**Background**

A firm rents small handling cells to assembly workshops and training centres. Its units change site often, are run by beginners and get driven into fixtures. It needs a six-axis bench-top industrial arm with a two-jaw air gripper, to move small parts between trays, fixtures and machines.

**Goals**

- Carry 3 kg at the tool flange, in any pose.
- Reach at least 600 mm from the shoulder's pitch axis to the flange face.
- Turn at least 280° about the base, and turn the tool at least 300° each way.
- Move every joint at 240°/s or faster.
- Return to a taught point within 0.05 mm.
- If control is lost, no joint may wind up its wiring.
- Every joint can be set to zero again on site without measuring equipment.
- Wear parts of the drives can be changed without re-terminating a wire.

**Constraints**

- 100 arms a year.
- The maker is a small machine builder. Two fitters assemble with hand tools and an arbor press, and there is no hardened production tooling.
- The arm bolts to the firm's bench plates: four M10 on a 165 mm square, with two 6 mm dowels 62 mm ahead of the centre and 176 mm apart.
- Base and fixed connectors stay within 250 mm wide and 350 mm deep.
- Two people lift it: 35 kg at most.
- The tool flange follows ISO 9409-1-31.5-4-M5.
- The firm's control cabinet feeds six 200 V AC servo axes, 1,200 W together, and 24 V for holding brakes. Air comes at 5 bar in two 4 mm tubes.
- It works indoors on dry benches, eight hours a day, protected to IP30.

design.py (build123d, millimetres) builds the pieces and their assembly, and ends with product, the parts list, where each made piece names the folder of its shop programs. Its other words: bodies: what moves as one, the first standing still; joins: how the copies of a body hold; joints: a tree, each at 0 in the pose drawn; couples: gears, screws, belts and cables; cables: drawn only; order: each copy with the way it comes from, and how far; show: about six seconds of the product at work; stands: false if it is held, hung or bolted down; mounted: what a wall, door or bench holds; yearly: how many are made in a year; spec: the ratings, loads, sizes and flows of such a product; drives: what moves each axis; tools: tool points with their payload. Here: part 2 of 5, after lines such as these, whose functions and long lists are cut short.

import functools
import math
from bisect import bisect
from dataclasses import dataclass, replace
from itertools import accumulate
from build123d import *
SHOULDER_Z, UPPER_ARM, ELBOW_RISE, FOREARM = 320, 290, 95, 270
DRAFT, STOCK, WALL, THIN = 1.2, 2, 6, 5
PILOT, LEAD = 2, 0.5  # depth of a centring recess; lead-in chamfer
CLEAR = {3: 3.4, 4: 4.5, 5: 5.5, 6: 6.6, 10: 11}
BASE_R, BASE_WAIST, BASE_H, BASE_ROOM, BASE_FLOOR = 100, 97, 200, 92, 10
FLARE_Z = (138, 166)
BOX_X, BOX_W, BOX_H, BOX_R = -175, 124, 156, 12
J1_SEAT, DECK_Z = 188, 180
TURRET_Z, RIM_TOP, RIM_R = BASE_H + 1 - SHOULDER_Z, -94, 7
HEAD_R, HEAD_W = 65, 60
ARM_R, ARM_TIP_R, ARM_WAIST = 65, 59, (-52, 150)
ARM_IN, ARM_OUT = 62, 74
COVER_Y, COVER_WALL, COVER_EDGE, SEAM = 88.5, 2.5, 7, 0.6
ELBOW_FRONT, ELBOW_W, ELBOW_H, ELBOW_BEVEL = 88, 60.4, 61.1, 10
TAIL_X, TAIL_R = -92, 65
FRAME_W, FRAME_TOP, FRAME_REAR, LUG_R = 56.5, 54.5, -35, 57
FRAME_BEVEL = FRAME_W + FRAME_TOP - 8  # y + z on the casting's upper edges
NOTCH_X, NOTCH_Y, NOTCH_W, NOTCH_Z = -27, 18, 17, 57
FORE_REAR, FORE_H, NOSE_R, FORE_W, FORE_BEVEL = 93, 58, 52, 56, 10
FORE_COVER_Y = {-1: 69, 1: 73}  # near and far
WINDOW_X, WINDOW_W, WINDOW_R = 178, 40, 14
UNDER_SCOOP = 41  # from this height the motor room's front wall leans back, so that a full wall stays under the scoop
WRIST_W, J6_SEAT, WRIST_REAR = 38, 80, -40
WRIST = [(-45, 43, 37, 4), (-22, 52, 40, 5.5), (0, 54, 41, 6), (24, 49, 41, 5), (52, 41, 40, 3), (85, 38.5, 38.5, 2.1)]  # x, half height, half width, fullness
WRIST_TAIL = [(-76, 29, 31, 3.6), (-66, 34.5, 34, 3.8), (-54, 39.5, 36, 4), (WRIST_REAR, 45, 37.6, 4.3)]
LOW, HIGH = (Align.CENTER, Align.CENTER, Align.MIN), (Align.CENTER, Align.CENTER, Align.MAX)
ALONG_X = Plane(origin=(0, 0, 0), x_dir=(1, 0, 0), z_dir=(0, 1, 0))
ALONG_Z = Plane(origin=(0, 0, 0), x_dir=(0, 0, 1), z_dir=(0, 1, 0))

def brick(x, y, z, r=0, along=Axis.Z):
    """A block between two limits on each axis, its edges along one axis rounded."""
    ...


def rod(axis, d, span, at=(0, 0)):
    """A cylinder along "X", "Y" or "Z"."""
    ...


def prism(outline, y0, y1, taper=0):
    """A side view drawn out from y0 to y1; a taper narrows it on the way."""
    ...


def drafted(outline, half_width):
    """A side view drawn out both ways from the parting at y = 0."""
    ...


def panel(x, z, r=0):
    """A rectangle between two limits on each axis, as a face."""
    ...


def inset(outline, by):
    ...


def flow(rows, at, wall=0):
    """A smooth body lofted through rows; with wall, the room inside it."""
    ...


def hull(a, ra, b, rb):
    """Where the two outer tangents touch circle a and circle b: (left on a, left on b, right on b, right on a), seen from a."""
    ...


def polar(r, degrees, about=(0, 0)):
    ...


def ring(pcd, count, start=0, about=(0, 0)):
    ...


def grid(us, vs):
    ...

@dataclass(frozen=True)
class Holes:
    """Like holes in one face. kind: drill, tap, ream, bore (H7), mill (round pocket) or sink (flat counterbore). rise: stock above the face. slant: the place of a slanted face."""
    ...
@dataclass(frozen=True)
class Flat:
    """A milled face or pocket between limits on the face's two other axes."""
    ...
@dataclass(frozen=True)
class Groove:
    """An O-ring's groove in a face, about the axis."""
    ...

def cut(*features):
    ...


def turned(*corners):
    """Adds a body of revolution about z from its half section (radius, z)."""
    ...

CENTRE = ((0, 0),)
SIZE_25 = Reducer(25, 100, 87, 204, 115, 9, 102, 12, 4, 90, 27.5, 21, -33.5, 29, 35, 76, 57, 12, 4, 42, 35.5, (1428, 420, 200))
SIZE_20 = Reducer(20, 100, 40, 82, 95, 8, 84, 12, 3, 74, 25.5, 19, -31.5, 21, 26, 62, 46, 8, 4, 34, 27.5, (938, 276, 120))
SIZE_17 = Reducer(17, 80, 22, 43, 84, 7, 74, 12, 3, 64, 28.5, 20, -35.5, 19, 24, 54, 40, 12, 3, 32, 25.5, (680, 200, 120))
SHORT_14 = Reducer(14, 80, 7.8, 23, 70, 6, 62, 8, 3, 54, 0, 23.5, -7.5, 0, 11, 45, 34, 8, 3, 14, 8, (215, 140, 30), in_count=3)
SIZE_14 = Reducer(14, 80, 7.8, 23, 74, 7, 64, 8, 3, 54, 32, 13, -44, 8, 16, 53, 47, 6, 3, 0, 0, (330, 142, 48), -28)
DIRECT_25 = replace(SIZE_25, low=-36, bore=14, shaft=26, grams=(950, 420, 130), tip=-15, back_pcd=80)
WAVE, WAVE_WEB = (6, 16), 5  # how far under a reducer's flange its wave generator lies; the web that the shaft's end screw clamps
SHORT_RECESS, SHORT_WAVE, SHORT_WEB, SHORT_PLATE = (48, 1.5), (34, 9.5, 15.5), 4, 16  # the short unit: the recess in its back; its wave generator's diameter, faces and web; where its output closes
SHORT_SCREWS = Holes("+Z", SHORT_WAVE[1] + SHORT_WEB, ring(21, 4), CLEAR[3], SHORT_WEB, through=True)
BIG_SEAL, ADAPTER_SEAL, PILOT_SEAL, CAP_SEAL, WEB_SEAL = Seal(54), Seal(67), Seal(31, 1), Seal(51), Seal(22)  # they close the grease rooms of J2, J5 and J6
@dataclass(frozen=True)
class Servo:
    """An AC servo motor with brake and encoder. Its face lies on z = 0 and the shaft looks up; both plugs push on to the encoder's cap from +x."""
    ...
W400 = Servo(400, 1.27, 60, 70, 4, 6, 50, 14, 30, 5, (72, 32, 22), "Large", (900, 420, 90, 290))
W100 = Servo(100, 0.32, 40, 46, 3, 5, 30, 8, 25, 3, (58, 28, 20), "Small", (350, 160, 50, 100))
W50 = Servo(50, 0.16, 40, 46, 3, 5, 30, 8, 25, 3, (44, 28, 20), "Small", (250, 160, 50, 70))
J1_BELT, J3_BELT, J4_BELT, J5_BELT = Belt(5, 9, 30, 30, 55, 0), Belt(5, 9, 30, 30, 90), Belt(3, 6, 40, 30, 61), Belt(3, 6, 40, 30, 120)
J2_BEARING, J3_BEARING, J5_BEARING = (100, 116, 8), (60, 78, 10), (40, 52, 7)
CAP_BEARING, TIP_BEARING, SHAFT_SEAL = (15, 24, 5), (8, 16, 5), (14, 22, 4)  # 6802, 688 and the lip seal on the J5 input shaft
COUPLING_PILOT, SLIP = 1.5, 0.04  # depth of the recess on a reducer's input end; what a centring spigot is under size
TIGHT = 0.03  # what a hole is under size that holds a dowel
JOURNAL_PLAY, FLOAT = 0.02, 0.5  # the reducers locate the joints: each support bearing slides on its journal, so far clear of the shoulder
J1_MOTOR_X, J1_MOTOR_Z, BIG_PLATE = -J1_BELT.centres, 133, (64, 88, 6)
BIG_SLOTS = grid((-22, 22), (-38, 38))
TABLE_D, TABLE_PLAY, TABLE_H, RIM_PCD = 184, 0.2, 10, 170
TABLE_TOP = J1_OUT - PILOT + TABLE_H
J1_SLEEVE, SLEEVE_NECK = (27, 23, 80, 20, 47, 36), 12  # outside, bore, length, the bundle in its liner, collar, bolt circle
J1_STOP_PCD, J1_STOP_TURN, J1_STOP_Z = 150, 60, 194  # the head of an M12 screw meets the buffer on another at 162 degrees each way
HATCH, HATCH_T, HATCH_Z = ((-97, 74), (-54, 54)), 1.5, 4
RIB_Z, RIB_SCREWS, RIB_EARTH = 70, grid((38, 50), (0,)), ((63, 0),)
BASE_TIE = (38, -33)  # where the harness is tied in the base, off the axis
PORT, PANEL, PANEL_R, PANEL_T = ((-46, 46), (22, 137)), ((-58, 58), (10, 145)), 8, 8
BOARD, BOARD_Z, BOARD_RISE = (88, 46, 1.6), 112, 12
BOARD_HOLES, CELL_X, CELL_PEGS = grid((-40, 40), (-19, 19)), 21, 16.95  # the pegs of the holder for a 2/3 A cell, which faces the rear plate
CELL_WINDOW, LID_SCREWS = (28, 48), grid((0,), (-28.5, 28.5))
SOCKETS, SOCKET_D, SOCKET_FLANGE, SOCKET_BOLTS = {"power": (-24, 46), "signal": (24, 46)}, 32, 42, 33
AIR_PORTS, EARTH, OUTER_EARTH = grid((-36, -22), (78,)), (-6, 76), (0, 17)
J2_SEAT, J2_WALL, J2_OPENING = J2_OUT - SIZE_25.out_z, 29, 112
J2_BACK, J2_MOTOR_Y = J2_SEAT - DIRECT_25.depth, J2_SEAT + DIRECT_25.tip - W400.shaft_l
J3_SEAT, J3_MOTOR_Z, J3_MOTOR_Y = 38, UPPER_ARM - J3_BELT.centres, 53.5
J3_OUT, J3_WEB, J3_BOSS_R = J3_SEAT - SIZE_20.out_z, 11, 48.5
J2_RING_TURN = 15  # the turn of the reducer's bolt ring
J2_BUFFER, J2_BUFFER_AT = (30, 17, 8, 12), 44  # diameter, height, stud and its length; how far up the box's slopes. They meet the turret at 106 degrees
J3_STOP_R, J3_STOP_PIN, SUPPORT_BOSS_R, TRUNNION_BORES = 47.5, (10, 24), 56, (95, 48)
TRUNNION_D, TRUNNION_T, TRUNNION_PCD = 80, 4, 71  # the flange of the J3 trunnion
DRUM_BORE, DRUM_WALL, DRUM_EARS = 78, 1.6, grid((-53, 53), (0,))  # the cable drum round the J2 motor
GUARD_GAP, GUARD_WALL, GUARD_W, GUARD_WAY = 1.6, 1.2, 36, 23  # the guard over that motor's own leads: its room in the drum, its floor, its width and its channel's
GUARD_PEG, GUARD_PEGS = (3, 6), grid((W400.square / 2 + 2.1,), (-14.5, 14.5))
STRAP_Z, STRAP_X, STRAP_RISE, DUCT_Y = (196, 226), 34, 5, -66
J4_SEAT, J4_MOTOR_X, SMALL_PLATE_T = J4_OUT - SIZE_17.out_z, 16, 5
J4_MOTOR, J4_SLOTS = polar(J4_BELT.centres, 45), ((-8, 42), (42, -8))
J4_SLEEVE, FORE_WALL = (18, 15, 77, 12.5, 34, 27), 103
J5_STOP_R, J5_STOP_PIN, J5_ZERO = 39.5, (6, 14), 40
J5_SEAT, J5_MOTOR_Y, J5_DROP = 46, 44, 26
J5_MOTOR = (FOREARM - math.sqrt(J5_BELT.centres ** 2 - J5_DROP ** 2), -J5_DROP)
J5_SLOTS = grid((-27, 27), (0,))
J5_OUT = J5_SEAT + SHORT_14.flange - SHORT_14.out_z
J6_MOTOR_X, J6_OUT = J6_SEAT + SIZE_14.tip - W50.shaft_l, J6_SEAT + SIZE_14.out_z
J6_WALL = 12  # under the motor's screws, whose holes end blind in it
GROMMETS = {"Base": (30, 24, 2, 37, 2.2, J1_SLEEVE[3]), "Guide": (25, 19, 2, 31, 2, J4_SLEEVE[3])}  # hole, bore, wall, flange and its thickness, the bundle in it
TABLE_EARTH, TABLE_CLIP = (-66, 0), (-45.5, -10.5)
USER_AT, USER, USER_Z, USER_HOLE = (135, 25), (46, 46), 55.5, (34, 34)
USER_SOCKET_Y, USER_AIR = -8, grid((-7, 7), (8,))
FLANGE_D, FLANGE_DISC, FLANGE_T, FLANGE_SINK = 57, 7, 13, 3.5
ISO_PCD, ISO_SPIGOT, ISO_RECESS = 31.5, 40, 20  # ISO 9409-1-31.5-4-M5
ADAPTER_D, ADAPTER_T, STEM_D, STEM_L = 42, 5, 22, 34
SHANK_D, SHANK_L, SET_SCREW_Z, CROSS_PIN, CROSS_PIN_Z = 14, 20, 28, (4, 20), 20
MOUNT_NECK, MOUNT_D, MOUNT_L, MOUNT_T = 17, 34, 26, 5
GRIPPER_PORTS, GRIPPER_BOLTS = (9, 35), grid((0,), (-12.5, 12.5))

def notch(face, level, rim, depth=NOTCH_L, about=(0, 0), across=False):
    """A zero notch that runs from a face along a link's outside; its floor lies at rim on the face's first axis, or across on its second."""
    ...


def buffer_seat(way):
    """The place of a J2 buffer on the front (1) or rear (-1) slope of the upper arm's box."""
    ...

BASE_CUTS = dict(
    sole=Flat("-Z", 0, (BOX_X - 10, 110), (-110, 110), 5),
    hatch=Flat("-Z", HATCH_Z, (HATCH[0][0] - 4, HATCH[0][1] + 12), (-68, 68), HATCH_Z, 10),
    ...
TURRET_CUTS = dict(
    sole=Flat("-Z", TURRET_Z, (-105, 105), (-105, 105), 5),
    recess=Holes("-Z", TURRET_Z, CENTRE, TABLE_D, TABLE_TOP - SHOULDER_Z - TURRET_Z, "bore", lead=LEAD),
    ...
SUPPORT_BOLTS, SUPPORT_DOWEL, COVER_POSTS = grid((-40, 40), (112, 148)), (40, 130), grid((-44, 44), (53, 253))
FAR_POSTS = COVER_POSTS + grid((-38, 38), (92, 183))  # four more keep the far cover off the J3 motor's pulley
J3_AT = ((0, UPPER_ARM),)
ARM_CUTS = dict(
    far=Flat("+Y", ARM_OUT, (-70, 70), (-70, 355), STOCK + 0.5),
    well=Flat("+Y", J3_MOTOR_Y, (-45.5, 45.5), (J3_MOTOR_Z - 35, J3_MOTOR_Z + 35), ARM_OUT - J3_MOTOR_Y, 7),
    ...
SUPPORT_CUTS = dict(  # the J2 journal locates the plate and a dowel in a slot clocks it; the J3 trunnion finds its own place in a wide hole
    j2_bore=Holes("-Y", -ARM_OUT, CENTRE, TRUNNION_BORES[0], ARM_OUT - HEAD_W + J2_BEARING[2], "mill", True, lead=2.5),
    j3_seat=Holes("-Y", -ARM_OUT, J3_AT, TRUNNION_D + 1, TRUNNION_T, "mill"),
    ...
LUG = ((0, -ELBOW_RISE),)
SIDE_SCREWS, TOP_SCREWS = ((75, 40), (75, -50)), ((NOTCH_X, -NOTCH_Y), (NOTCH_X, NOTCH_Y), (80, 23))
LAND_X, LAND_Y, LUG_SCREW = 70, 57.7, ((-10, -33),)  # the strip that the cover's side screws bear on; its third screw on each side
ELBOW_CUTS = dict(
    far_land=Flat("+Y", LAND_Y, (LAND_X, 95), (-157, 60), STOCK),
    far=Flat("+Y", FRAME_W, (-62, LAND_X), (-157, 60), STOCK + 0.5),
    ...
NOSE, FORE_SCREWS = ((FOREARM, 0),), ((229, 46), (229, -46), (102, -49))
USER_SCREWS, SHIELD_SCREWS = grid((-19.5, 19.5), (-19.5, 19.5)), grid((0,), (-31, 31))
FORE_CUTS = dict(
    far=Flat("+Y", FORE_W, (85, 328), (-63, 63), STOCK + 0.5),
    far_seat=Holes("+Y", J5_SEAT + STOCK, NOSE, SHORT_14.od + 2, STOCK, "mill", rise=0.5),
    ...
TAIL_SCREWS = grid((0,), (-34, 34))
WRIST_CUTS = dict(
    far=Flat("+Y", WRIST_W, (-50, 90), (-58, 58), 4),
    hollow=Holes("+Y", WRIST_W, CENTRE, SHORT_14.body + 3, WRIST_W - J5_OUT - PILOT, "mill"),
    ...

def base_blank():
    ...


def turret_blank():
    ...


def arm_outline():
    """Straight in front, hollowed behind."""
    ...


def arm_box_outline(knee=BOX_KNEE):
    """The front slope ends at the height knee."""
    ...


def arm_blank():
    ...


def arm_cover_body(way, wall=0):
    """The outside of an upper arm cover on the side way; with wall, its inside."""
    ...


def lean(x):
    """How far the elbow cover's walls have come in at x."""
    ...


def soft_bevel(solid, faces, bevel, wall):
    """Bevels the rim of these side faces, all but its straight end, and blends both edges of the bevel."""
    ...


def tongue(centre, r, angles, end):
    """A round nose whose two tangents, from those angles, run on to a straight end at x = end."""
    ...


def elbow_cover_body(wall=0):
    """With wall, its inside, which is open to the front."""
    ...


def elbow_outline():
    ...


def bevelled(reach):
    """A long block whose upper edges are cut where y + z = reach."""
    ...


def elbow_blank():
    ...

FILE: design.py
@functools.cache
def fore_outline(rear=FORE_REAR - STOCK - 1.5, less=0):
    r, h = NOSE_R + 1 - less, FORE_H + 1 - less
    _, top, bottom, _ = hull((FORE_REAR, 0), h, (FOREARM, 0), r)
    with BuildSketch() as outline:
        with BuildLine():
            Polyline(bottom, (rear, -h), (rear, h), top)
            ThreePointArc(top, (FOREARM + r, 0), bottom)
        make_face()
    return outline.face()


@functools.cache
def fore_blank():
    return drafted(fore_outline(), FORE_W + STOCK)


def fore_cover_body(way, wall=0):
    angle = math.degrees(math.acos((FORE_H - NOSE_R) / (FOREARM - FORE_REAR)))
    body = prism(tongue((FOREARM, 0), NOSE_R - wall, (angle, -angle), FORE_REAR + wall), way * FORE_W, way * (FORE_COVER_Y[way] - wall))
    return soft_bevel(body, [body.faces().sort_by(Axis.Y)[-1 if way > 0 else 0]], FORE_BEVEL, wall)


@functools.cache
def wrist_blank():
    return flow(WRIST, ALONG_X)


# ---------------------------------------------------------------- cored rooms of the castings


@functools.cache
def base_room():
    seat = SIZE_25.pcd + 18
    with BuildPart() as room:
        wide = BASE_R - THIN
        turned((0, BASE_FLOOR), (BASE_ROOM, BASE_FLOOR), (BASE_ROOM, FLARE_Z[0] + 4), (wide, FLARE_Z[1]), (wide, DECK_Z), (0, DECK_Z))
        fillet([e for e in room.edges().filter_by(GeomType.CIRCLE) if round(e.center().Z) in (BASE_FLOOR, DECK_Z)], 4)
        add(brick((BOX_X + 10, -40), (THIN - BOX_W / 2, BOX_W / 2 - THIN), (BASE_FLOOR, BOX_H - THIN - 1), 7, Axis.X))
        add(rod("Z", seat, (J1_SEAT - 12, DECK_Z + 1)), mode=Mode.SUBTRACT)
        for spot in BASE_CUTS["posts"].spots:
            add(rod("Z", 14, (BASE_CUTS["posts"].level - STOCK, DECK_Z + 1), spot), mode=Mode.SUBTRACT)
        add(brick((RIB_SCREWS[0][0] - 8, BASE_R), (-7, 7), (RIB_Z - STOCK, RIB_Z + 8), 3), mode=Mode.SUBTRACT)
        for y, z in BASE_CUTS["panel_screws"].spots:
            add(rod("X", 12, (BOX_X, BOX_X + 14), (y, z)), mode=Mode.SUBTRACT)
        add(brick(*HATCH, (-10, BASE_FLOOR + 1), 8))
        add(brick((BOX_X - 10, BOX_X + 16), *PORT, 3, Axis.X))
        add(rod("Z", SIZE_25.body - 2 * STOCK, (DECK_Z - 10, BASE_H)))
        deck, pad = DECK_Z + THIN, J1_SEAT + STOCK
        turned((0, pad), (seat / 2, pad), (seat / 2, deck), (wide - 2, deck), (wide, deck + 2), (wide, pad + 2), (BASE_ROOM, BASE_H - 3), (BASE_ROOM, BASE_H + 10), (0, BASE_H + 10))
        add(rod("Z", 28, (DECK_Z + 1, J1_STOP_Z + STOCK), BASE_CUTS["stop"].spots[0]), mode=Mode.SUBTRACT)
    return room.part.solid()


@functools.cache
def turret_room():
    under = TABLE_TOP - SHOULDER_Z - STOCK
    with BuildPart() as room:
        add(rod("Z", TABLE_D - 2 * STOCK, (TURRET_Z - 10, under)))
        add(flow([(under - 2, 74, 74, 2), (-97, 71, 70, 2.1), (-88, 62, 60, 2.4), (-79, 51, 51, 3), (-70, 43, 48, 3.6)], ALONG_Z))
        add(brick((-36, 36), (-45, J2_WALL - 4), (-72, -30), 10))
        add(rod("Y", J2_OPENING + 2, (2 * J2_BEARING[2] - HEAD_W, J2_WALL)))
        add(rod("Y", J2_OPENING - 2 * STOCK, (-HEAD_W - 10, 0)))
        add(rod("Y", SIZE_25.body - 2 * STOCK, (0, HEAD_W)))
        add(rod("Y", SIZE_25.od + 2 - 2 * STOCK, (J2_SEAT + STOCK, HEAD_W + 10)))
    return room.part.solid()


@functools.cache
def arm_blank_whole():
    with BuildPart() as blank:
        add(arm_blank())
        add(prism(Pos(0, UPPER_ARM) * Face(Wire.make_circle(J3_BOSS_R)), ARM_IN, J3_SEAT - STOCK, DRAFT))
    return blank.part.solid()


@functools.cache
def arm_room():
    z = J3_MOTOR_Z
    with BuildPart() as room:
        add(prism(inset(arm_box_outline(), THIN + 0.5), ARM_IN - 2, -ARM_IN - 10, DRAFT))
        add(brick((-70, 70), (J3_MOTOR_Y - 16, ARM_IN), (z - 40, z + 60)), mode=Mode.SUBTRACT)  # motor seat
        add([brick(sorted((way * 33, way * 80)), (-80, 21 - ARM_IN), (SUPPORT_BOLTS[0][1] - 7, SUPPORT_BOLTS[1][1] + 7), 6, Axis.Y) for way in (1, -1)], mode=Mode.SUBTRACT)
        add([buffer_seat(way) * rod("Z", J2_BUFFER[0], (-14, 0)) for way in (1, -1)], mode=Mode.SUBTRACT)
        with BuildSketch(mode=Mode.PRIVATE) as tray:
            add(inset(arm_outline(), 7))
            Circle(HEAD_R - 3, mode=Mode.SUBTRACT)
            with Locations(*J3_AT):
                Circle(ARM_TIP_R - 4, mode=Mode.SUBTRACT)
            with Locations(*FAR_POSTS):
                Circle(7, mode=Mode.SUBTRACT)
        add(prism(tray.faces().sort_by(SortBy.AREA)[-1], ARM_OUT - 6.5, ARM_OUT + 10))
        add(brick((-32, 32), (0, ARM_OUT + 10), (z - 46, z + 33), 6, Axis.Y))
        add(brick((-43.5, 43.5), (J3_MOTOR_Y + STOCK, ARM_OUT + 10), (z - 33, z + 33), 6, Axis.Y))
        add(brick((-30, 30), (ARM_OUT - 6.5, ARM_OUT + 10), (z, UPPER_ARM)))
        add(rod("Y", SIZE_20.body - 2 * STOCK, (J3_SEAT - 10, ARM_OUT + 10), J3_AT[0]))
    return room.part.solid()


@functools.cache
def elbow_room():
    w, front = FRAME_W - THIN, J4_SEAT - 10
    with BuildPart() as room:
        add(prism(inset(elbow_outline(), THIN + 1.5), -w, w))
        add(brick((FRAME_REAR - 12, front), (-w, w), (-38, FRAME_TOP - 5)))
        add(brick((-100, front), (-w, w), (-200, FRAME_TOP - 5)), mode=Mode.INTERSECT)
        add(bevelled(FRAME_BEVEL - 7), mode=Mode.INTERSECT)
        add([rod("Y", 2 * LUG_R, span, LUG[0]) for span in ((J3_WEB - STOCK, 70), (-70, 13 - FRAME_W))], mode=Mode.SUBTRACT)
        for y, z in J4_SLOTS:
            rib = ((y - 6, y + 6), (z - 6, 60)) if z > y else ((y - 6, 60), (z - 6, z + 6))
            pad = ELBOW_CUTS["pads"].level
            add([brick((pad + 1, front + 1), *rib, 3, Axis.X), rod("X", 11, (pad - STOCK, pad + 2), (y, z))], mode=Mode.SUBTRACT)
        add([brick((FRAME_REAR - 4, FRAME_REAR + 13), (-60, y + 4.5), (z - 5, z + 5), 3, Axis.X) for y, z in ELBOW_CUTS["bracket_screws"].spots + ELBOW_CUTS["earth"].spots], mode=Mode.SUBTRACT)
        add(rod("Y", J3_STOP_PIN[0] + 12, (-70, 16 - FRAME_W), ELBOW_CUTS["stop"].spots[0]), mode=Mode.SUBTRACT)
        add(rod("Y", J3_BEARING[1] - 5 - 2 * STOCK, (-FRAME_W - 10, -30), LUG[0]))
        add(rod("Y", SIZE_20.shaft, (0, FRAME_W), LUG[0]))
        add(rod("Y", 2 * J3_BOSS_R, (J3_OUT + PILOT + STOCK, FRAME_W + 10), LUG[0]))
        add(rod("X", SIZE_17.body - 2 * STOCK, (front - 1, ELBOW_FRONT)))
        add(brick((J4_SEAT + STOCK, ELBOW_FRONT + 10), (-44, 44), (-50, 44), 26, Axis.X))
    return room.part.solid()


@functools.cache
def fore_room():
    x, z = J5_MOTOR
    inside = fore_outline(FORE_REAR + 7, WALL + 1)
    with BuildPart() as room:
        add(prism(inside, -FORE_W - 10, J5_MOTOR_Y - 12))
        add(brick((0, WINDOW_X - WALL), (-80, 80), (-60, 60), 16, Axis.Y), mode=Mode.INTERSECT)
        add(prism(Face(Wire.make_polygon([(WINDOW_X - WALL + u, UNDER_SCOOP + v) for u, v in ((0, 0), (0, 20), (-20, 20))])), -80, 80), mode=Mode.SUBTRACT)
        add([prism(inside, way * (J5_SEAT + STOCK), way * (FORE_W + 10)) for way in (1, -1)])
        add(brick((x - 22, x + 22), (0, FORE_W), (z - 22, z + 29), 3, Axis.Y))
        add([rod("Y", 11, (way * FORE_W - 14, way * FORE_W + 14), spot) for spot in FORE_SCREWS for way in (1, -1)], mode=Mode.SUBTRACT)
        add(rod("X", 52, (FORE_REAR, FORE_WALL + STOCK)), mode=Mode.SUBTRACT)
        add(brick((USER_AT[0] - USER_HOLE[0] / 2, USER_AT[0] + USER_HOLE[0] / 2), (USER_AT[1] - USER_HOLE[1] / 2, USER_AT[1] + USER_HOLE[1] / 2), (15, FORE_H + 10), 4))
        add(brick((FORE_WALL + 4, WINDOW_X - 12), (0, FORE_W), (12, 49), 6, Axis.Y))
        add(rod("X", 48, (WINDOW_X - 20, WINDOW_X + 5)))
        add(brick((WINDOW_X, FOREARM + NOSE_R + 30), (-WINDOW_W, WINDOW_W), (-FORE_H - 10, FORE_H + 10), WINDOW_R))
        add(rod("Y", SHORT_14.body - 2 * STOCK, (-FORE_W, FORE_W), NOSE[0]))
        with BuildSketch(Plane.XY.offset(FORE_H - 16)):  # the scoop over the window
            with Locations((WINDOW_X + 28, 0)):
                Ellipse(26, 30)
        with BuildSketch(Plane.XY.offset(FORE_H + 2)):
            with Locations((WINDOW_X + 22, 0)):
                Ellipse(37, WINDOW_W + 4)
        loft()
    return room.part.solid()


@functools.cache
def wrist_room():
    y = (8.5 - WRIST_W, J5_OUT - 7)
    with BuildPart() as room:
        add(brick((WRIST_REAR - 12, 0), y, (-27, 27), 5, Axis.X))
        add(rod("Y", 84, y))
        add(brick((-60, -30), (-50, 50), (27, 60)), mode=Mode.SUBTRACT)
        add(brick((-60, -30), (-50, 50), (-60, -27)), mode=Mode.SUBTRACT)
        add(brick((J6_MOTOR_X, 60), (-50, 50), (-60, 60)), mode=Mode.SUBTRACT)
        add(brick((J6_MOTOR_X - STOCK, 60), (-20.5, 50), (-20.5, 20.5), 6, Axis.X), mode=Mode.SUBTRACT)
        add(rod("X", W50.pilot - 2 * STOCK, (0, 40)))
        add(rod("X", W50.pilot + 4, (J6_MOTOR_X + WALL, J6_SEAT)))
        add(rod("X", SIZE_14.body - 2 * STOCK + 1, (J6_MOTOR_X + J6_WALL, J6_SEAT + 12)))
        add(rod("X", SIZE_14.body + 12, (J5_STOP_R + 8, J6_SEAT - 12)))
        add(rod("Y", J5_BEARING[1] - 4 - 2 * STOCK - 4, (-WRIST_W - 12, 0)))
    return room.part.solid()


# ---------------------------------------------------------------- castings


def casting(blank, room, cuts):
    with BuildPart() as piece:
        add(blank)
        add(room, mode=Mode.SUBTRACT)
        cut(*cuts.values())
    return piece.part.solid()


def make_base():
    return casting(base_blank(), base_room(), BASE_CUTS)


def make_turret():
    return casting(turret_blank(), turret_room(), TURRET_CUTS)


def make_upper_arm():
    return casting(arm_blank_whole(), arm_room(), ARM_CUTS)


def make_elbow():
    return casting(elbow_blank(), elbow_room(), ELBOW_CUTS)


def make_forearm():
    return casting(fore_blank(), fore_room(), FORE_CUTS)


WRIST_RECESS = Flat("+Z", 51, (-9, 3), (-19, 19), 4, 2)


def make_wrist():
    return casting(wrist_blank(), wrist_room(), WRIST_CUTS | {"recess": WRIST_RECESS})


# ---------------------------------------------------------------- covers


def make_arm_cover(way):
    with BuildPart() as cover:
        add(arm_cover_body(way))
        add(arm_cover_body(way, COVER_WALL), mode=Mode.SUBTRACT)
        cut(Holes("+Y" if way > 0 else "-Y", way * COVER_Y, FAR_POSTS if way > 0 else COVER_POSTS, CLEAR[3], COVER_WALL, through=True, rise=0.5))
    return cover.part.solid()


def make_near_arm_cover():
    return make_arm_cover(-1)


def make_far_arm_cover():
    return make_arm_cover(1)


LUG_CUTOUT = 2 * SUPPORT_BOSS_R + 4
ELBOW_COVER_HOLES = [
    Holes("+Y", ELBOW_W, SIDE_SCREWS + LUG_SCREW, CLEAR[3], ELBOW_W - FRAME_W, through=True),
    Holes("-Y", -ELBOW_W, SIDE_SCREWS + LUG_SCREW, CLEAR[3], ELBOW_W - FRAME_W, through=True),
    Holes("+Z", NOTCH_Z, TOP_SCREWS[:2], CLEAR[3], 3, through=True),
    Holes("+Z", ELBOW_H, TOP_SCREWS[2:], CLEAR[3], 3, through=True),
]


def elbow_cover_notches():
    outlines = [panel((NOTCH_X - NOTCH_W / 2, NOTCH_X + NOTCH_W / 2), sorted((way * (NOTCH_Y - 6), way * 80)), 5) for way in (1, -1)]
    return [Solid.extrude_taper(face if face.normal_at().Z > 0 else -face, (0, 0, 35), -4).moved(Pos(0, 0, NOTCH_Z)) for face in outlines]


def elbow_cover_room():
    """Rails under the notches and the rear side screws reach the casting, and run out to the rear."""
    end, (x, z), rails = NOTCH_X + NOTCH_W / 2 + COVER_WALL, LUG_SCREW[0], []
    for way in (1, -1):
        ends = [(u, NOTCH_Y - 6 - COVER_WALL - lean(u) + lean(end), FRAME_TOP - lean(u) + lean(FRAME_REAR) + 0.02) for u in (end, TAIL_X - TAIL_R)]
        rails.append(Solid.make_loft([Wire.make_polygon([(u, way * y, low), (u, way * 70, low), (u, way * 70, 70), (u, way * y, 70)]) for u, y, low in ends], ruled=True))
        ends = [(u, FRAME_W - lean(u) + lean(FRAME_REAR) + 0.02) for u in (x + 4, TAIL_X - TAIL_R)]
        rails.append(Solid.extrude(Face(Wire.make_polygon([(u, way * y, z - 3) for u, y in ends] + [(u, way * 70, z - 3) for u, _ in ends[::-1]])), (0, 0, 6)))
    return elbow_cover_body(COVER_WALL).cut(*rails).solid()


def make_elbow_cover(holes=ELBOW_COVER_HOLES):
    with BuildPart() as cover:
        add(elbow_cover_body())
        add([elbow_cover_room(), *elbow_cover_notches(), rod("Y", LUG_CUTOUT, (-70, 70), LUG[0]), brick((0, ELBOW_FRONT + 1), (-70, 70), (-100, -ELBOW_H))], mode=Mode.SUBTRACT)
        cut(*holes)
    return cover.part.solid()


FORE_SEAT = 3  # what a forearm cover's screws clamp
FORE_RESTS, REST_Y = ((150, 7.5), (225, -8)), J5_SEAT + STOCK + 0.5  # posts that keep the far cover off the J5 pulleys
SADDLES, SADDLE = ((214, 0), (248, 0)), (8, 4.6, 9.2, 2)  # bridges for the gripper's tubes; length, clear height and width, wall


def fore_cover_room(way):
    posts = [prism(Pos(*spot) * Face(Wire.make_circle(5.7)), way * FORE_COVER_Y[way], way * FORE_W, 2) for spot in FORE_SCREWS]
    return fore_cover_body(way, COVER_WALL).cut(*posts).solid()


def make_fore_cover(way):
    face, seat, top = "+Y" if way > 0 else "-Y", way * (FORE_W + FORE_SEAT), FORE_COVER_Y[way]
    with BuildPart() as cover:
        add(fore_cover_body(way))
        add(fore_cover_room(way), mode=Mode.SUBTRACT)
        add([prism(Pos(*spot) * Face(Wire.make_circle(3.4)), way * (top + 1), seat, 1.5) for spot in FORE_SCREWS], mode=Mode.SUBTRACT)
        cut(Holes(face, seat, FORE_SCREWS, CLEAR[3], FORE_SEAT, through=True))
        if way > 0:
            long, high, wide, wall = SADDLE
            add([rod("Y", 7, (REST_Y, top - 1), spot) for spot in FORE_RESTS])
            for x, z in SADDLES:
                span = (x - long / 2, x + long / 2)
                add(brick(span, (top - wall, top + high + wall), (z - wide / 2 - wall, z + wide / 2 + wall), 1.9, Axis.X))
                add(brick(span, (top, top + high), (z - wide / 2, z + wide / 2), 1.5, Axis.X), mode=Mode.SUBTRACT)
    return cover.part.solid()


def make_near_forearm_cover():
    return make_fore_cover(-1)


def make_far_forearm_cover():
    return make_fore_cover(1)


def make_wrist_cover():
    back = WRIST_TAIL[0][0]
    with BuildPart() as cover:
        add(flow(WRIST_TAIL, ALONG_X))
        posts = [brick((-90, -30), (-5.5, 5.5), sorted((z * 0.82, z * 2)), 4, Axis.X) for _, z in TAIL_SCREWS]
        room = flow([(x + 0.5, *rest) for x, *rest in WRIST_TAIL], ALONG_X, COVER_WALL + 0.5)
        add(room.cut(brick((-90, back + COVER_WALL), (-50, 50), (-50, 50)), *posts), mode=Mode.SUBTRACT)
        cut(Holes("-X", WRIST_REAR - 5, TAIL_SCREWS, CLEAR[3], 5, through=True), Holes("-X", WRIST_REAR - 5, TAIL_SCREWS, 6.5, 0, "sink", rise=40))
    return cover.part.solid()


DRUM_SPAN, DRUM_RIM, DRUM_RIBS = (-52, 33.5), 49, (-130, -50, 90)


def make_cable_drum():
    """Turns with the upper arm and keeps the harness off the J2 motor; z = 0 lies on the side support. Two of its ribs hold the leads at the bottom"""
    (low, top), bore = DRUM_SPAN, DRUM_BORE / 2
    r = bore + DRUM_WALL
    with BuildPart() as drum:
        turned((bore, top), (bore, low + 3), (r, low), (r + 1.8, low + 1), (r, low + 5), (r, top - 3), (r + 1, top - 2), (DRUM_RIM, top - 2), (DRUM_RIM, top))
        for spot in [polar(TRUNNION_BORES[0] / 2 - 3.8, a) for a in DRUM_RIBS]:
            rib = rod("Z", 7, (HEAD_W - J2_BEARING[2] - ARM_OUT, 0), spot)
            add(rib.fillet(3, rib.edges().sort_by(Axis.Z)[:1]))
        add([brick(sorted((math.copysign(bore + 1, x), x + math.copysign(4.5, x))), (-6, 6), (0, 3)) for x, _ in DRUM_EARS])
        cut(Holes("+Z", 3, DRUM_EARS, CLEAR[3], 3, through=True))
    return drum.part.solid()


GUARD_L, GUARD_MOUTH, GUARD_TAIL, J2_TIE_Z = 106, 18, 6, -102  # its length; how far its floor stays from the adapter; the end that takes the tie


def make_j2_lead_guard():
    """Lies under the J2 motor, in that motor's frame, and shuts its two leads off from the turning drum. Two pegs in the adapter and a tie hold it"""
    r, flat, (peg, peg_l) = DRUM_BORE / 2 - GUARD_GAP, W400.square / 2, GUARD_PEG
    way = (-GUARD_WAY / 2, GUARD_WAY / 2)
    with BuildPart() as guard:
        with BuildSketch():
            Circle(r)
            add(panel((flat, r + 1), (-GUARD_W / 2, GUARD_W / 2)), mode=Mode.INTERSECT)
            add(Face(Wire.make_circle(r - GUARD_WALL)).intersect(panel((0, r), way)), mode=Mode.SUBTRACT)
        extrude(amount=-GUARD_L)
        add(brick((0, r + 1), way, (-GUARD_MOUTH, 0)), mode=Mode.SUBTRACT)
        with BuildSketch(Plane.XY.offset(-GUARD_L)):
            Circle(r + 1)
            add(motor_girth(W400), mode=Mode.SUBTRACT)
        extrude(amount=GUARD_TAIL, mode=Mode.SUBTRACT)
        add([rod("Z", peg, (0, peg_l), spot) for spot in GUARD_PEGS])
        chamfer(guard.edges().group_by(Axis.Z)[-1], LEAD)
    return guard.part.solid()



SUPPORT_STEPS = [  # centre, diameter, the y that it reaches
    (CENTRE[0], J2_BEARING[0] + 4, -HEAD_W - FLOAT),
    (J3_AT[0], 2 * SUPPORT_BOSS_R, -FRAME_W - 1),
    (CENTRE[0], J2_BEARING[0] - JOURNAL_PLAY, J2_BEARING[2] - HEAD_W),
]


def make_side_support():
    with BuildPart() as plate:
        add(prism(arm_outline(), -ARM_OUT, -ARM_IN))
        add([rod("Y", d, (-ARM_IN, y), at) for at, d, y in SUPPORT_STEPS])
        chamfer(plate.edges().group_by(Axis.Y)[-1], LEAD)
        cut(*SUPPORT_CUTS.values())
    return plate.part.solid()


@dataclass(frozen=True)
class MotorPlate:
    """The motor lies under z = 0; the slots let it slide by travel, along way, to tighten its belt."""

    motor: Servo
    thick: float
    corners: tuple
    slots: tuple
    screw: int
    travel: float
    way: float = 0

    @property
    def holes(self):
        return [Holes("+Z", self.thick, CENTRE, self.motor.pilot, self.thick, "bore", True, lead=0.3), Holes("+Z", self.thick, self.motor.bolts, self.motor.screw, self.thick, "tap", True)]

    def outline(self):
        face = Face(Wire.make_polygon(self.corners))
        return face.fillet_2d(4.5, face.vertices())


box_corners = lambda x, y: ((-x, -y), (x, -y), (x, y), (-x, y))
BIG_MOTOR_PLATE = MotorPlate(W400, BIG_PLATE[2], box_corners(BIG_PLATE[0] / 2, BIG_PLATE[1] / 2), BIG_SLOTS, 5, 3)
J4_MOTOR_PLATE = MotorPlate(W100, SMALL_PLATE_T, ((-43, 4), (4, -43), (20, -43), (20, 20), (-43, 20)), tuple((y - J4_MOTOR[0], z - J4_MOTOR[1]) for y, z in J4_SLOTS), 4, 2, 45)
J5_MOTOR_PLATE = MotorPlate(W50, SMALL_PLATE_T, box_corners(33, 21), J5_SLOTS, 4, 2)


def make_motor_plate(plate):
    with BuildPart() as piece:
        extrude(plate.outline(), plate.thick, dir=(0, 0, 1))
        with BuildSketch():
            with Locations(*plate.slots):
                SlotCenterToCenter(plate.travel, CLEAR[plate.screw], rotation=plate.way)
        extrude(amount=plate.thick, mode=Mode.SUBTRACT)
        cut(*plate.holes)
    return piece.part.solid()


def make_big_motor_plate():
    return make_motor_plate(BIG_MOTOR_PLATE)


def make_j4_motor_plate():
    return make_motor_plate(J4_MOTOR_PLATE)


def make_j5_motor_plate():
    return make_motor_plate(J5_MOTOR_PLATE)

PANEL_CUTS = dict(  # z = 0 lies on the base; x and y are the base's y and z, and the inside looks up
    sockets=Holes("+Z", 0, tuple(SOCKETS.values()), SOCKET_D + 0.5, PANEL_T, "mill", True),
    screws=Holes("+Z", 0, BASE_CUTS["panel_screws"].spots, CLEAR[4], PANEL_T, through=True),
    socket_screws=Holes("+Z", 0, tuple(s for at in SOCKETS.values() for s in ring(SOCKET_BOLTS * math.sqrt(2), 4, 45, at)), 3, PANEL_T, "tap", True),
    posts=Holes("+Z", 0, tuple((u, BOARD_Z + v) for u, v in BOARD_HOLES), 3, PANEL_T, "tap", True),
    air=Holes("+Z", 0, AIR_PORTS, 5, PANEL_T, "tap", True),
    earth=Holes("+Z", 0, (EARTH, OUTER_EARTH), 4, PANEL_T, "tap", True),
    window=Flat("+Z", -PANEL_T - 0.4, *[(c - size / 2, c + size / 2) for c, size in zip((CELL_X, BOARD_Z), CELL_WINDOW)], PANEL_T + 0.4, 4.5),
    lid_screws=Holes("+Z", 0, tuple((CELL_X + u, BOARD_Z + v) for u, v in LID_SCREWS), 3, PANEL_T, "tap", True),
)


def make_rear_plate():
    with BuildPart() as plate:
        add(brick(*PANEL, (-PANEL_T, 0), PANEL_R))
        cut(*PANEL_CUTS.values())
    return plate.part.solid()


USER_T, USER_BOSS = 2.5, 5.5
DSUB_BOLTS, DSUB_SHELL, DSUB_HOLE = 25, (19.3, 10.7), (20.2, 11.6)  # D-sub size 1: its rear shell, and the hole that this passes
USER_OUTLINE = (*[(-size / 2, size / 2) for size in USER], 3)
USER_BOSS_OUTLINE = (*[(1 - size / 2, size / 2 - 1) for size in USER_HOLE], 4)
USER_CUTS = dict(
    socket=Flat("+Z", -USER_BOSS - 0.5, (-DSUB_HOLE[0] / 2, DSUB_HOLE[0] / 2), (USER_SOCKET_Y - DSUB_HOLE[1] / 2, USER_SOCKET_Y + DSUB_HOLE[1] / 2), USER_BOSS + USER_T + 0.5, 2.2),
    screws=Holes("+Z", USER_T, USER_SCREWS, CLEAR[3], USER_T, through=True),
    socket_screws=Holes("+Z", USER_T, grid((-DSUB_BOLTS / 2, DSUB_BOLTS / 2), (USER_SOCKET_Y,)), 3, USER_T + USER_BOSS, "tap", True),
    air=Holes("+Z", USER_T, USER_AIR, 5, USER_T + USER_BOSS, "tap", True),
)


def make_user_plate():
    with BuildPart() as plate:
        add(brick(*USER_OUTLINE[:2], (0, USER_T), USER_OUTLINE[2]))
        add(brick(*USER_BOSS_OUTLINE[:2], (-USER_BOSS, 0), USER_BOSS_OUTLINE[2]))
        cut(*USER_CUTS.values())
    return plate.part.solid()



TABLE_CUTS = dict(
    output_screws=Holes("+Z", TABLE_H, SIZE_25.outputs.spots, CLEAR[4], TABLE_H, through=True),
    rim_screws=Holes("+Z", TABLE_H, TURRET_CUTS["screws"].spots, 5, TABLE_H, "tap", True),
    windows=Holes("+Z", TABLE_H, ring(120, 6, 30), 32, TABLE_H, "mill", True),
    dowel=Holes("+Z", TABLE_H, TURRET_CUTS["dowel"].spots, 6 - TIGHT, TABLE_H, "ream", True),
    stop=Holes("+Z", TABLE_H, ring(J1_STOP_PCD, 1, J1_STOP_TURN), 12, TABLE_H, "tap", True),
    output_dowel=SIZE_25.dowel_hole("+Z", TABLE_H, TABLE_H),
    sleeve_screws=Holes("+Z", TABLE_H, ring(J1_SLEEVE[5], 2), 3, TABLE_H, "tap", True),
    earth=Holes("+Z", TABLE_H, (TABLE_EARTH, TABLE_CLIP), 4, TABLE_H, "tap", True),
)
TABLE_OUTSIDE = [((TABLE_D - TABLE_PLAY) / 2, 0), ((TABLE_D - TABLE_PLAY) / 2, TABLE_H - LEAD), ((TABLE_D - TABLE_PLAY) / 2 - LEAD, TABLE_H)]
TABLE_INSIDE = [(SIZE_25.out_d / 2 + 0.3, 0), (SIZE_25.out_d / 2, 0.3), (SIZE_25.out_d / 2, PILOT), (J1_SLEEVE[5] / 2 + 3, PILOT), (J1_SLEEVE[5] / 2 + 3, PILOT + 2), (J1_SLEEVE[0] / 2, PILOT + 2), (J1_SLEEVE[0] / 2, TABLE_H - LEAD), (J1_SLEEVE[0] / 2 + LEAD, TABLE_H)]


def make_turned(outside, inside, cuts=()):
    """Both outlines are listed from the lower end to the upper."""
    with BuildPart() as piece:
        turned(*outside, *inside[::-1])
        cut(*cuts)
    return piece.part.solid()


def make_turntable():
    return make_turned(TABLE_OUTSIDE, TABLE_INSIDE, TABLE_CUTS.values())


SLEEVE_COLLAR, SLEEVE_WALL, SLIT = 2, 1.5, 2


def sleeve_outline(size):
    """An acetal cable sleeve hangs from its collar at z = 0, and is flared at both ends. Its bore runs right through, so that each plug passes beside the other leads."""
    d, bore, length, _, collar, _ = size
    r, neck = (d - 0.1) / 2, bore / 2 + SLEEVE_WALL
    outside = [(r, -length), (r, 0), (collar / 2, 0), (collar / 2, SLEEVE_COLLAR), (neck, SLEEVE_COLLAR), (neck, SLEEVE_NECK)]
    inside = [(r - 0.4, -length), (bore / 2 + 0.3, 1 - length), (bore / 2, 3 - length), (bore / 2, SLEEVE_NECK - 1), (bore / 2 + 0.8, SLEEVE_NECK)]
    return outside, inside


def sleeve_holes(size):
    return Holes("+Z", SLEEVE_COLLAR, ring(size[5], 2), CLEAR[3], SLEEVE_COLLAR, through=True)


def make_sleeve(size):
    """Its neck is slit into four fingers, which a tie closes on the bundle's rubber liner."""
    with BuildPart() as sleeve:
        add(make_turned(*sleeve_outline(size), [sleeve_holes(size)]))
        with Locations(Pos(0, 0, SLEEVE_COLLAR), Pos(0, 0, SLEEVE_COLLAR) * Rot(0, 0, 90)):
            Box(size[4], SLIT, SLEEVE_NECK, align=LOW, mode=Mode.SUBTRACT)
    return sleeve.part.solid()


def make_j1_sleeve():
    return make_sleeve(J1_SLEEVE)


def make_j4_sleeve():
    return make_sleeve(J4_SLEEVE)


def pulley_outline(unit, belt):
    """z = 0 lies on the reducer's input end. Under a cover, the screws are sunk."""
    tip, top, bore = belt.radius(belt.driven) - belt.form[0], belt.collar + belt.form[4], unit.bore / 2 + 0.5 * (unit.bore > 15)
    outside = [(tip + 2.3, -COUPLING_PILOT), (tip + 2.3, belt.collar), (tip, belt.collar), (tip, top)]
    inside = [(unit.in_d / 2, -COUPLING_PILOT), (unit.in_d / 2, 0), (bore, 0)]
    well = unit.in_pcd / 2 + 3.1
    return outside, inside + ([(bore, top)] if not belt.well else [(bore, pulley_seat(belt)), (well, pulley_seat(belt)), (well, top)])


def pulley_seat(belt):
    return belt.collar + belt.form[4] - belt.well


def pulley_holes(unit, belt):
    return Holes("+Z", pulley_seat(belt), unit.inputs.spots, CLEAR[3], pulley_seat(belt), through=True)


def grooves(belt, teeth, z):
    """Cuts the round-bottomed tooth gaps of a pulley, from z upward."""
    land, _, deep, wide, face = belt.form[:5]
    with BuildSketch(Plane.XY.offset(z)) as gaps:
        with PolarLocations(belt.radius(teeth) - land - deep + wide / 2 + 1, teeth):
            SlotCenterToCenter(2, wide)
    extrude(Plane.XY.offset(z) * gaps.sketch_local, face, dir=(0, 0, 1), mode=Mode.SUBTRACT)


def make_reducer_pulley(unit, belt):
    with BuildPart() as pulley:
        add(make_turned(*pulley_outline(unit, belt), [pulley_holes(unit, belt)]))
        grooves(belt, belt.driven, belt.collar)
    return pulley.part.solid()


def make_j1_pulley():
    return make_reducer_pulley(SIZE_25, J1_BELT)


def make_j3_pulley():
    return make_reducer_pulley(SIZE_20, J3_BELT)


def make_j4_pulley():
    return make_reducer_pulley(SIZE_17, J4_BELT)


def make_j5_pulley():
    return make_reducer_pulley(SHORT_14, J5_BELT)


TRUNNION_L, TRUNNION_R = ARM_OUT - TRUNNION_T - FRAME_W + J3_BEARING[2], (J3_BEARING[0] - JOURNAL_PLAY) / 2
TRUNNION_OUTSIDE = [(TRUNNION_D / 2, -TRUNNION_T), (TRUNNION_D / 2, 0), (TRUNNION_R, 0), (TRUNNION_R, TRUNNION_L - LEAD), (TRUNNION_R - LEAD, TRUNNION_L)]
TRUNNION_INSIDE = [(TRUNNION_BORES[1] / 2 + r, z) for r, z in ((3, -TRUNNION_T), (0, 3 - TRUNNION_T), (0, TRUNNION_L - 2), (2, TRUNNION_L))]
TRUNNION_HOLES = Holes("-Z", -TRUNNION_T, ring(TRUNNION_PCD, 6), CLEAR[4], TRUNNION_T, through=True)


def make_j3_trunnion():
    return make_turned(TRUNNION_OUTSIDE, TRUNNION_INSIDE, [TRUNNION_HOLES])


BELL_D, BELL_L, BELL_FLAT, BELL_SPIGOT = 88, J2_BACK - J2_MOTOR_Y, 36.5, 6  # z = 0 lies on the reducer's back
BELL_R, BELL_GROOVE = (DIRECT_25.mouth - SLIP) / 2, (-(BELL_SPIGOT + ADAPTER_SEAL.width) / 2, -(BELL_SPIGOT - ADAPTER_SEAL.width) / 2)
BELL_ROOT = DIRECT_25.mouth / 2 - ADAPTER_SEAL.depth
BELL_OUTSIDE = [(BELL_R - LEAD, -BELL_SPIGOT), (BELL_R, LEAD - BELL_SPIGOT), (BELL_R, 0), (BELL_D / 2, 0), (BELL_D / 2, BELL_L - LEAD), (BELL_D / 2 - LEAD, BELL_L)]
BELL_INSIDE = [(W400.pilot / 2 + LEAD, -BELL_SPIGOT), (W400.pilot / 2, LEAD - BELL_SPIGOT), (W400.pilot / 2, BELL_L - 0.3), (W400.pilot / 2 + 0.3, BELL_L)]
BELL_CUTS = dict(
    screws=Holes("+Z", BELL_L, tuple(polar(DIRECT_25.back_pcd / 2, a + way * J2_RING_TURN) for a in (0, 90, 180) for way in (1, -1)), CLEAR[4], BELL_L, through=True),
    motor_screws=Holes("+Z", BELL_L, W400.bolts, 4, 7.5, "tap"),  # blind, so that nothing passes the O-ring by
    pegs=Holes("+Z", BELL_L, tuple((v, -u) for u, v in GUARD_PEGS), GUARD_PEG[0] + 0.2, GUARD_PEG[1] + 1),
    motor_seal=Groove("+Z", BELL_L, BIG_SEAL),
    flat=Flat("-Y", -BELL_FLAT, (-BELL_D / 2, BELL_D / 2), (-1, BELL_L + 1), BELL_D / 2 - BELL_FLAT + 1),
)


def make_j2_motor_adapter():
    """With motor and wave generator on it, it passes the side support's bore, its flat over the harness; the J2 bearing stays in."""
    with BuildPart() as bell:
        add(make_turned(BELL_OUTSIDE, BELL_INSIDE, BELL_CUTS.values()))
        with BuildSketch(Plane.XZ):
            add(panel((BELL_ROOT, BELL_D / 2), BELL_GROOVE))
        revolve(axis=Axis.Z, mode=Mode.SUBTRACT)
    return bell.part.solid()


# J5's input shaft and cap lie in their reducer's frame. The shaft runs in one bearing in the cap and one in the output, and floats between them
SHAFT_FLOAT, JOURNAL_TIGHT, SHAFT_FLANGE, SHAFT_SHOULDER = 0.2, 0.006, (28, 4), 17.5  # the journals are k5
CAP_T, CAP_HUB, CAP_TOP, CAP_LOW = 4, 30, SHORT_WAVE[1] - SHAFT_FLANGE[1] - 1, SHORT_14.low + COUPLING_PILOT + 1
CAP_BEARING_Z, TIP_BEARING_Z = CAP_TOP - CAP_BEARING[2], SHORT_14.out_z - SHAFT_FLOAT - TIP_BEARING[2]
LAND_R, JOURNAL_R, WAVE_R, TIP_R = ((d + fit) / 2 for d, fit in ((SHORT_14.in_d, -SLIP), (CAP_BEARING[0], JOURNAL_TIGHT), (SHORT_14.shaft, -JOURNAL_PLAY), (TIP_BEARING[0], JOURNAL_TIGHT)))
SHAFT_END = TIP_BEARING_Z + TIP_BEARING[2] - 0.3
SHAFT_INPUT_SIDE = [(LAND_R - 0.3, SHORT_14.low), (LAND_R, SHORT_14.low + 0.7), (LAND_R, CAP_BEARING_Z - 0.5), (JOURNAL_R, CAP_BEARING_Z + 0.5), (JOURNAL_R, CAP_TOP),
                    (SHAFT_SHOULDER / 2, CAP_TOP), (SHAFT_SHOULDER / 2, CAP_TOP + 1 - LEAD), (SHAFT_SHOULDER / 2 + LEAD, CAP_TOP + 1), (SHAFT_FLANGE[0] / 2, CAP_TOP + 1)]
SHAFT_GEAR_SIDE = [(SHAFT_FLANGE[0] / 2, SHORT_WAVE[1]), (WAVE_R + LEAD, SHORT_WAVE[1]), (WAVE_R, SHORT_WAVE[1] + LEAD), (WAVE_R, TIP_BEARING_Z - 0.3), (WAVE_R - 0.3, TIP_BEARING_Z),
                   (TIP_R, TIP_BEARING_Z), (TIP_R, SHAFT_END - LEAD), (TIP_R - 0.3, SHAFT_END)]
SHAFT_CUTS = dict(
    wave_screws=Holes("+Z", SHORT_WAVE[1], SHORT_SCREWS.spots, 3, SHAFT_FLANGE[1], "tap", True),
    pulley_screws=replace(SHORT_14.inputs, kind="tap"),
)


def make_j5_input_shaft():
    return make_turned(SHAFT_INPUT_SIDE + SHAFT_GEAR_SIDE, [(0, SHORT_14.low), (0, SHAFT_END)], SHAFT_CUTS.values())


CAP_R, CAP_SPIGOT = (SHORT_RECESS[0] - JOURNAL_PLAY) / 2, SHORT_RECESS[1] - 0.2
CAP_OUTSIDE = [(CAP_HUB / 2, CAP_LOW), (CAP_HUB / 2, -CAP_T), (SHORT_14.od / 2, -CAP_T), (SHORT_14.od / 2, 0), (CAP_R, 0), (CAP_R, CAP_SPIGOT - 0.3), (CAP_R - 0.3, CAP_SPIGOT),
               (CAP_HUB / 2, CAP_SPIGOT), (CAP_HUB / 2, CAP_TOP)]
CAP_INSIDE = [(SHAFT_SEAL[1] / 2 + 0.2, CAP_LOW), (SHAFT_SEAL[1] / 2, CAP_LOW + LEAD), (SHAFT_SEAL[1] / 2, CAP_BEARING_Z), (CAP_BEARING[1] / 2, CAP_BEARING_Z), (CAP_BEARING[1] / 2, CAP_TOP - 0.3), (CAP_BEARING[1] / 2 + 0.3, CAP_TOP)]
CAP_CUTS = dict(
    screws=Holes("+Z", 0, ring(SHORT_14.pcd, SHORT_14.count), CLEAR[3], CAP_T, through=True),
    seal=Groove("+Z", 0, CAP_SEAL),
)


def make_j5_cap():
    return make_turned(CAP_OUTSIDE, CAP_INSIDE, CAP_CUTS.values())


STUB_T, STUB_BORE, STUB_STEP = 3, 32, J5_SEAT - WRIST_W
STUB_L, STUB_R = STUB_STEP + J5_BEARING[2], (J5_BEARING[0] - JOURNAL_PLAY) / 2
STUB_OUTSIDE = [(SHORT_14.od / 2, -STUB_T), (SHORT_14.od / 2, 0), ((SHORT_14.body - SLIP) / 2, 0), ((SHORT_14.body - SLIP) / 2, STUB_STEP - 2.5), (SHORT_14.body / 2 - LEAD, STUB_STEP - 2), (STUB_R + 2, STUB_STEP - 2), (STUB_R + 2, STUB_STEP - FLOAT), (STUB_R, STUB_STEP - FLOAT), (STUB_R, STUB_L - LEAD), (STUB_R - LEAD, STUB_L)]
STUB_INSIDE = [(STUB_BORE / 2 + 2, -STUB_T), (STUB_BORE / 2, 2 - STUB_T), (STUB_BORE / 2, STUB_L - 1.5), (STUB_BORE / 2 + 1.5, STUB_L)]
STUB_HOLES = Holes("-Z", -STUB_T, ring(SHORT_14.pcd, 4, 45), CLEAR[3], STUB_T, through=True)


def make_stub_shaft():
    return make_turned(STUB_OUTSIDE, STUB_INSIDE, [STUB_HOLES])


FLANGE_OUTSIDE = [(FLANGE_D / 2, -PILOT), (FLANGE_D / 2, FLANGE_DISC - LEAD), (FLANGE_D / 2 - LEAD, FLANGE_DISC), (ISO_SPIGOT / 2 - 0.01, FLANGE_DISC), (ISO_SPIGOT / 2 - 0.01, FLANGE_T - LEAD), (ISO_SPIGOT / 2 - LEAD, FLANGE_T)]
FLANGE_INSIDE = [(SIZE_14.out_d / 2 + 0.3, -PILOT), (SIZE_14.out_d / 2, 0.3 - PILOT), (SIZE_14.out_d / 2, 0), (ISO_RECESS / 2, 0), (ISO_RECESS / 2, FLANGE_T - LEAD), (ISO_RECESS / 2 + LEAD, FLANGE_T)]
FLANGE_CUTS = dict(
    screws=Holes("+Z", FLANGE_DISC, SIZE_14.outputs.spots, CLEAR[3], FLANGE_DISC, through=True),
    seats=Holes("+Z", FLANGE_DISC, SIZE_14.outputs.spots, 6, FLANGE_SINK, "sink"),  # the heads lie under the disc, so that a tool finds 6 of spigot clear
    output_dowel=SIZE_14.dowel_hole("+Z", FLANGE_DISC, FLANGE_DISC),
    zero=notch("+Z", FLANGE_DISC, 2 - FLANGE_D / 2, 4),
    threads=Holes("+Z", FLANGE_T, ring(ISO_PCD, 4, 45), 5, FLANGE_T, "tap", True),
    pin=Holes("+Z", FLANGE_T, ring(ISO_PCD, 1), 5, FLANGE_T, "ream", True),
)


def make_tool_flange():
    return make_turned(FLANGE_OUTSIDE, FLANGE_INSIDE, FLANGE_CUTS.values())


ADAPTER_OUTSIDE = [(ISO_RECESS / 2 - LEAD, -4), ((ISO_RECESS - SLIP) / 2, LEAD - 4), ((ISO_RECESS - SLIP) / 2, 0), (ADAPTER_D / 2, 0), (ADAPTER_D / 2, ADAPTER_T), (STEM_D / 2, ADAPTER_T), (STEM_D / 2, STEM_L - 1), (STEM_D / 2 - 1, STEM_L)]
ADAPTER_INSIDE = [(SHANK_D / 2, -4), (SHANK_D / 2, STEM_L - LEAD), (SHANK_D / 2 + LEAD, STEM_L)]
ADAPTER_CUTS = dict(
    screws=Holes("+Z", ADAPTER_T, FLANGE_CUTS["threads"].spots, CLEAR[5], ADAPTER_T, through=True),
    pin=Holes("+Z", ADAPTER_T, FLANGE_CUTS["pin"].spots, 5 - TIGHT, ADAPTER_T, "ream", True),
    set_screw=Holes("+X", STEM_D / 2, ((0, SET_SCREW_Z),), 5, (STEM_D - SHANK_D) / 2 + 1, "tap", True),
    cross_pin=Holes("+X", STEM_D / 2, ((0, CROSS_PIN_Z),), CROSS_PIN[0], STEM_D, through=True),
)


def make_gripper_adapter():
    return make_turned(ADAPTER_OUTSIDE, ADAPTER_INSIDE, ADAPTER_CUTS.values())


MOUNT_OUTSIDE = [(SHANK_D / 2 - LEAD, -SHANK_L), ((SHANK_D - SLIP) / 2, LEAD - SHANK_L), ((SHANK_D - SLIP) / 2, 0), (MOUNT_NECK / 2, 0), (MOUNT_NECK / 2, MOUNT_L - MOUNT_T), (MOUNT_D / 2, MOUNT_L - MOUNT_T), (MOUNT_D / 2, MOUNT_L)]
MOUNT_CUTS = dict(
    screws=Holes("+Z", MOUNT_L, GRIPPER_BOLTS, CLEAR[4], MOUNT_T, through=True),
    flat=Flat("+X", SHANK_D / 2 - 1, (-8, 8), (SET_SCREW_Z - STEM_L - 3, SET_SCREW_Z - STEM_L + 3), 2),
    cross_pin=Holes("+X", SHANK_D / 2, ((0, CROSS_PIN_Z - STEM_L),), CROSS_PIN[0], SHANK_D, through=True),
)


def make_gripper_mount():
    return make_turned(MOUNT_OUTSIDE, [(0, -SHANK_L), (0, MOUNT_L)], MOUNT_CUTS.values())


# ---------------------------------------------------------------- sheet pieces and the board


@dataclass(frozen=True)
class Blank:
    """A flat piece on z = 0: its limits, corner radius and thickness, and its holes as (diameter, spots)."""

    x: tuple
    y: tuple
    r: float
    thick: float
    holes: tuple


BOTTOM_PLATE = Blank((HATCH[0][0] - 3.5, HATCH[0][1] + 11.5), (-67.5, 67.5), 10, HATCH_T, ((CLEAR[4], BASE_CUTS["hatch_screws"].spots),))
SHIELD = Blank((-25.5, 25.5), (-36, 36), 5, 1.5, ((CLEAR[3], SHIELD_SCREWS),))
STRAP = Blank((-STRAP_X - 5, STRAP_X + 5), (-5, 5), 3, 1.5, ((CLEAR[3], grid((-STRAP_X, STRAP_X), (0,))),))
CELL_LID = Blank((-CELL_WINDOW[0] / 2 - 2, CELL_WINDOW[0] / 2 + 2), (LID_SCREWS[0][1] - 4, LID_SCREWS[1][1] + 4), 4, 1.5, ((CLEAR[3], LID_SCREWS),))
RETURN_LEG = (-28.5, -21.5)
CABLE_GUIDE = Blank((-55, 15), (-39, 15), 15, 2, ((CLEAR[3], ELBOW_CUTS["bracket_screws"].spots), (GROMMETS["Guide"][0], (CENTRE[0], RETURN_LEG))))
BASE_GUIDE = Blank((BASE_TIE[0] - 20, BASE_TIE[0] + 20), (BASE_TIE[1] - 20, 7), 6, 2, ((CLEAR[4], RIB_SCREWS), (GROMMETS["Base"][0], (BASE_TIE,))))
ENCODER_BOARD = Blank((-BOARD[0] / 2, BOARD[0] / 2), (-BOARD[1] / 2, BOARD[1] / 2), 0, BOARD[2], ((3.2, BOARD_HOLES + grid((CELL_X,), (-CELL_PEGS / 2, CELL_PEGS / 2))),))


def make_flat(blank):
    with BuildPart() as piece:
        add(brick(blank.x, blank.y, (0, blank.thick), blank.r))
        cut(*[Holes("+Z", blank.thick, spots, d, blank.thick, through=True) for d, spots in blank.holes])
    return piece.part.solid()


def make_bottom_plate():
    return make_flat(BOTTOM_PLATE)


def make_shield():
    return make_flat(SHIELD)


def make_cell_lid():
    return make_flat(CELL_LID)


def make_cable_strap():
    return make_flat(STRAP)


def make_cable_guide():
    return make_flat(CABLE_GUIDE)


def make_base_cable_guide():
    return make_flat(BASE_GUIDE)


def make_encoder_board():
    return make_flat(ENCODER_BOARD)


# ---------------------------------------------------------------- bought pieces


@functools.cache
def make_reducer_housing(unit):
    top, neck = unit.out_z - PILOT - 1, max(unit.body, unit.out_d + 4) / 2
    floor, collar = max(unit.low + 8, 2) + 0.5, max(unit.low + 7.5, -unit.depth + 0.5)
    corners = [(unit.in_d / 2 + 0.45, -unit.depth), (unit.body / 2 - 0.5, -unit.depth), (unit.body / 2, 0.5 - unit.depth), (unit.body / 2, 0), (unit.od / 2, 0), (unit.od / 2, unit.flange), (neck, unit.flange), (neck, top - 0.5), (neck - 0.5, top)]
    corners += [(unit.out_d / 2 + 0.45, top), (unit.out_d / 2 + 0.45, floor), (unit.shaft / 2 + 0.45, floor), (unit.shaft / 2 + 0.45, collar), (unit.in_d / 2 + 0.45, collar)]
    with BuildPart() as housing:
        turned(*corners)
        if unit.tip:
            cut(Holes("-Z", -unit.depth, CENTRE, unit.mouth, unit.depth + floor, "bore", lead=0.8), *unit.back_threads)
        elif unit.depth > WAVE[1]:
            add(rod("Z", unit.out_d - 7, (-WAVE[1] - 0.1, 0.1 - WAVE[0])), mode=Mode.SUBTRACT)
        cut(Holes("+Z", unit.flange, ring(unit.pcd, unit.count), unit.screw + 0.5, unit.flange, through=True))
    return housing.part.solid()


@functools.cache
def make_reducer_output(unit):
    floor, r = max(unit.low + 8, 2) + 0.8, unit.out_d / 2
    bore, (pin, pin_l) = 0 if unit.tip else unit.shaft / 2 + 0.45, unit.dowel
    with BuildPart() as output:
        turned((bore, floor), (r, floor), (r, unit.out_z - 0.4), (r - 0.4, unit.out_z), (bore, unit.out_z))
        if unit.tip:  # the flexspline's cup
            turned((r - 3.8, -WAVE[1]), (r - 3.3, -WAVE[1]), (r - 3.3, floor), (r - 3.8, floor))
        cut(unit.outputs, Holes("+Z", unit.out_z, ring(unit.out_pcd, 1), pin, pin_l / 2 + 1, "sink"))
    return output.part.solid()
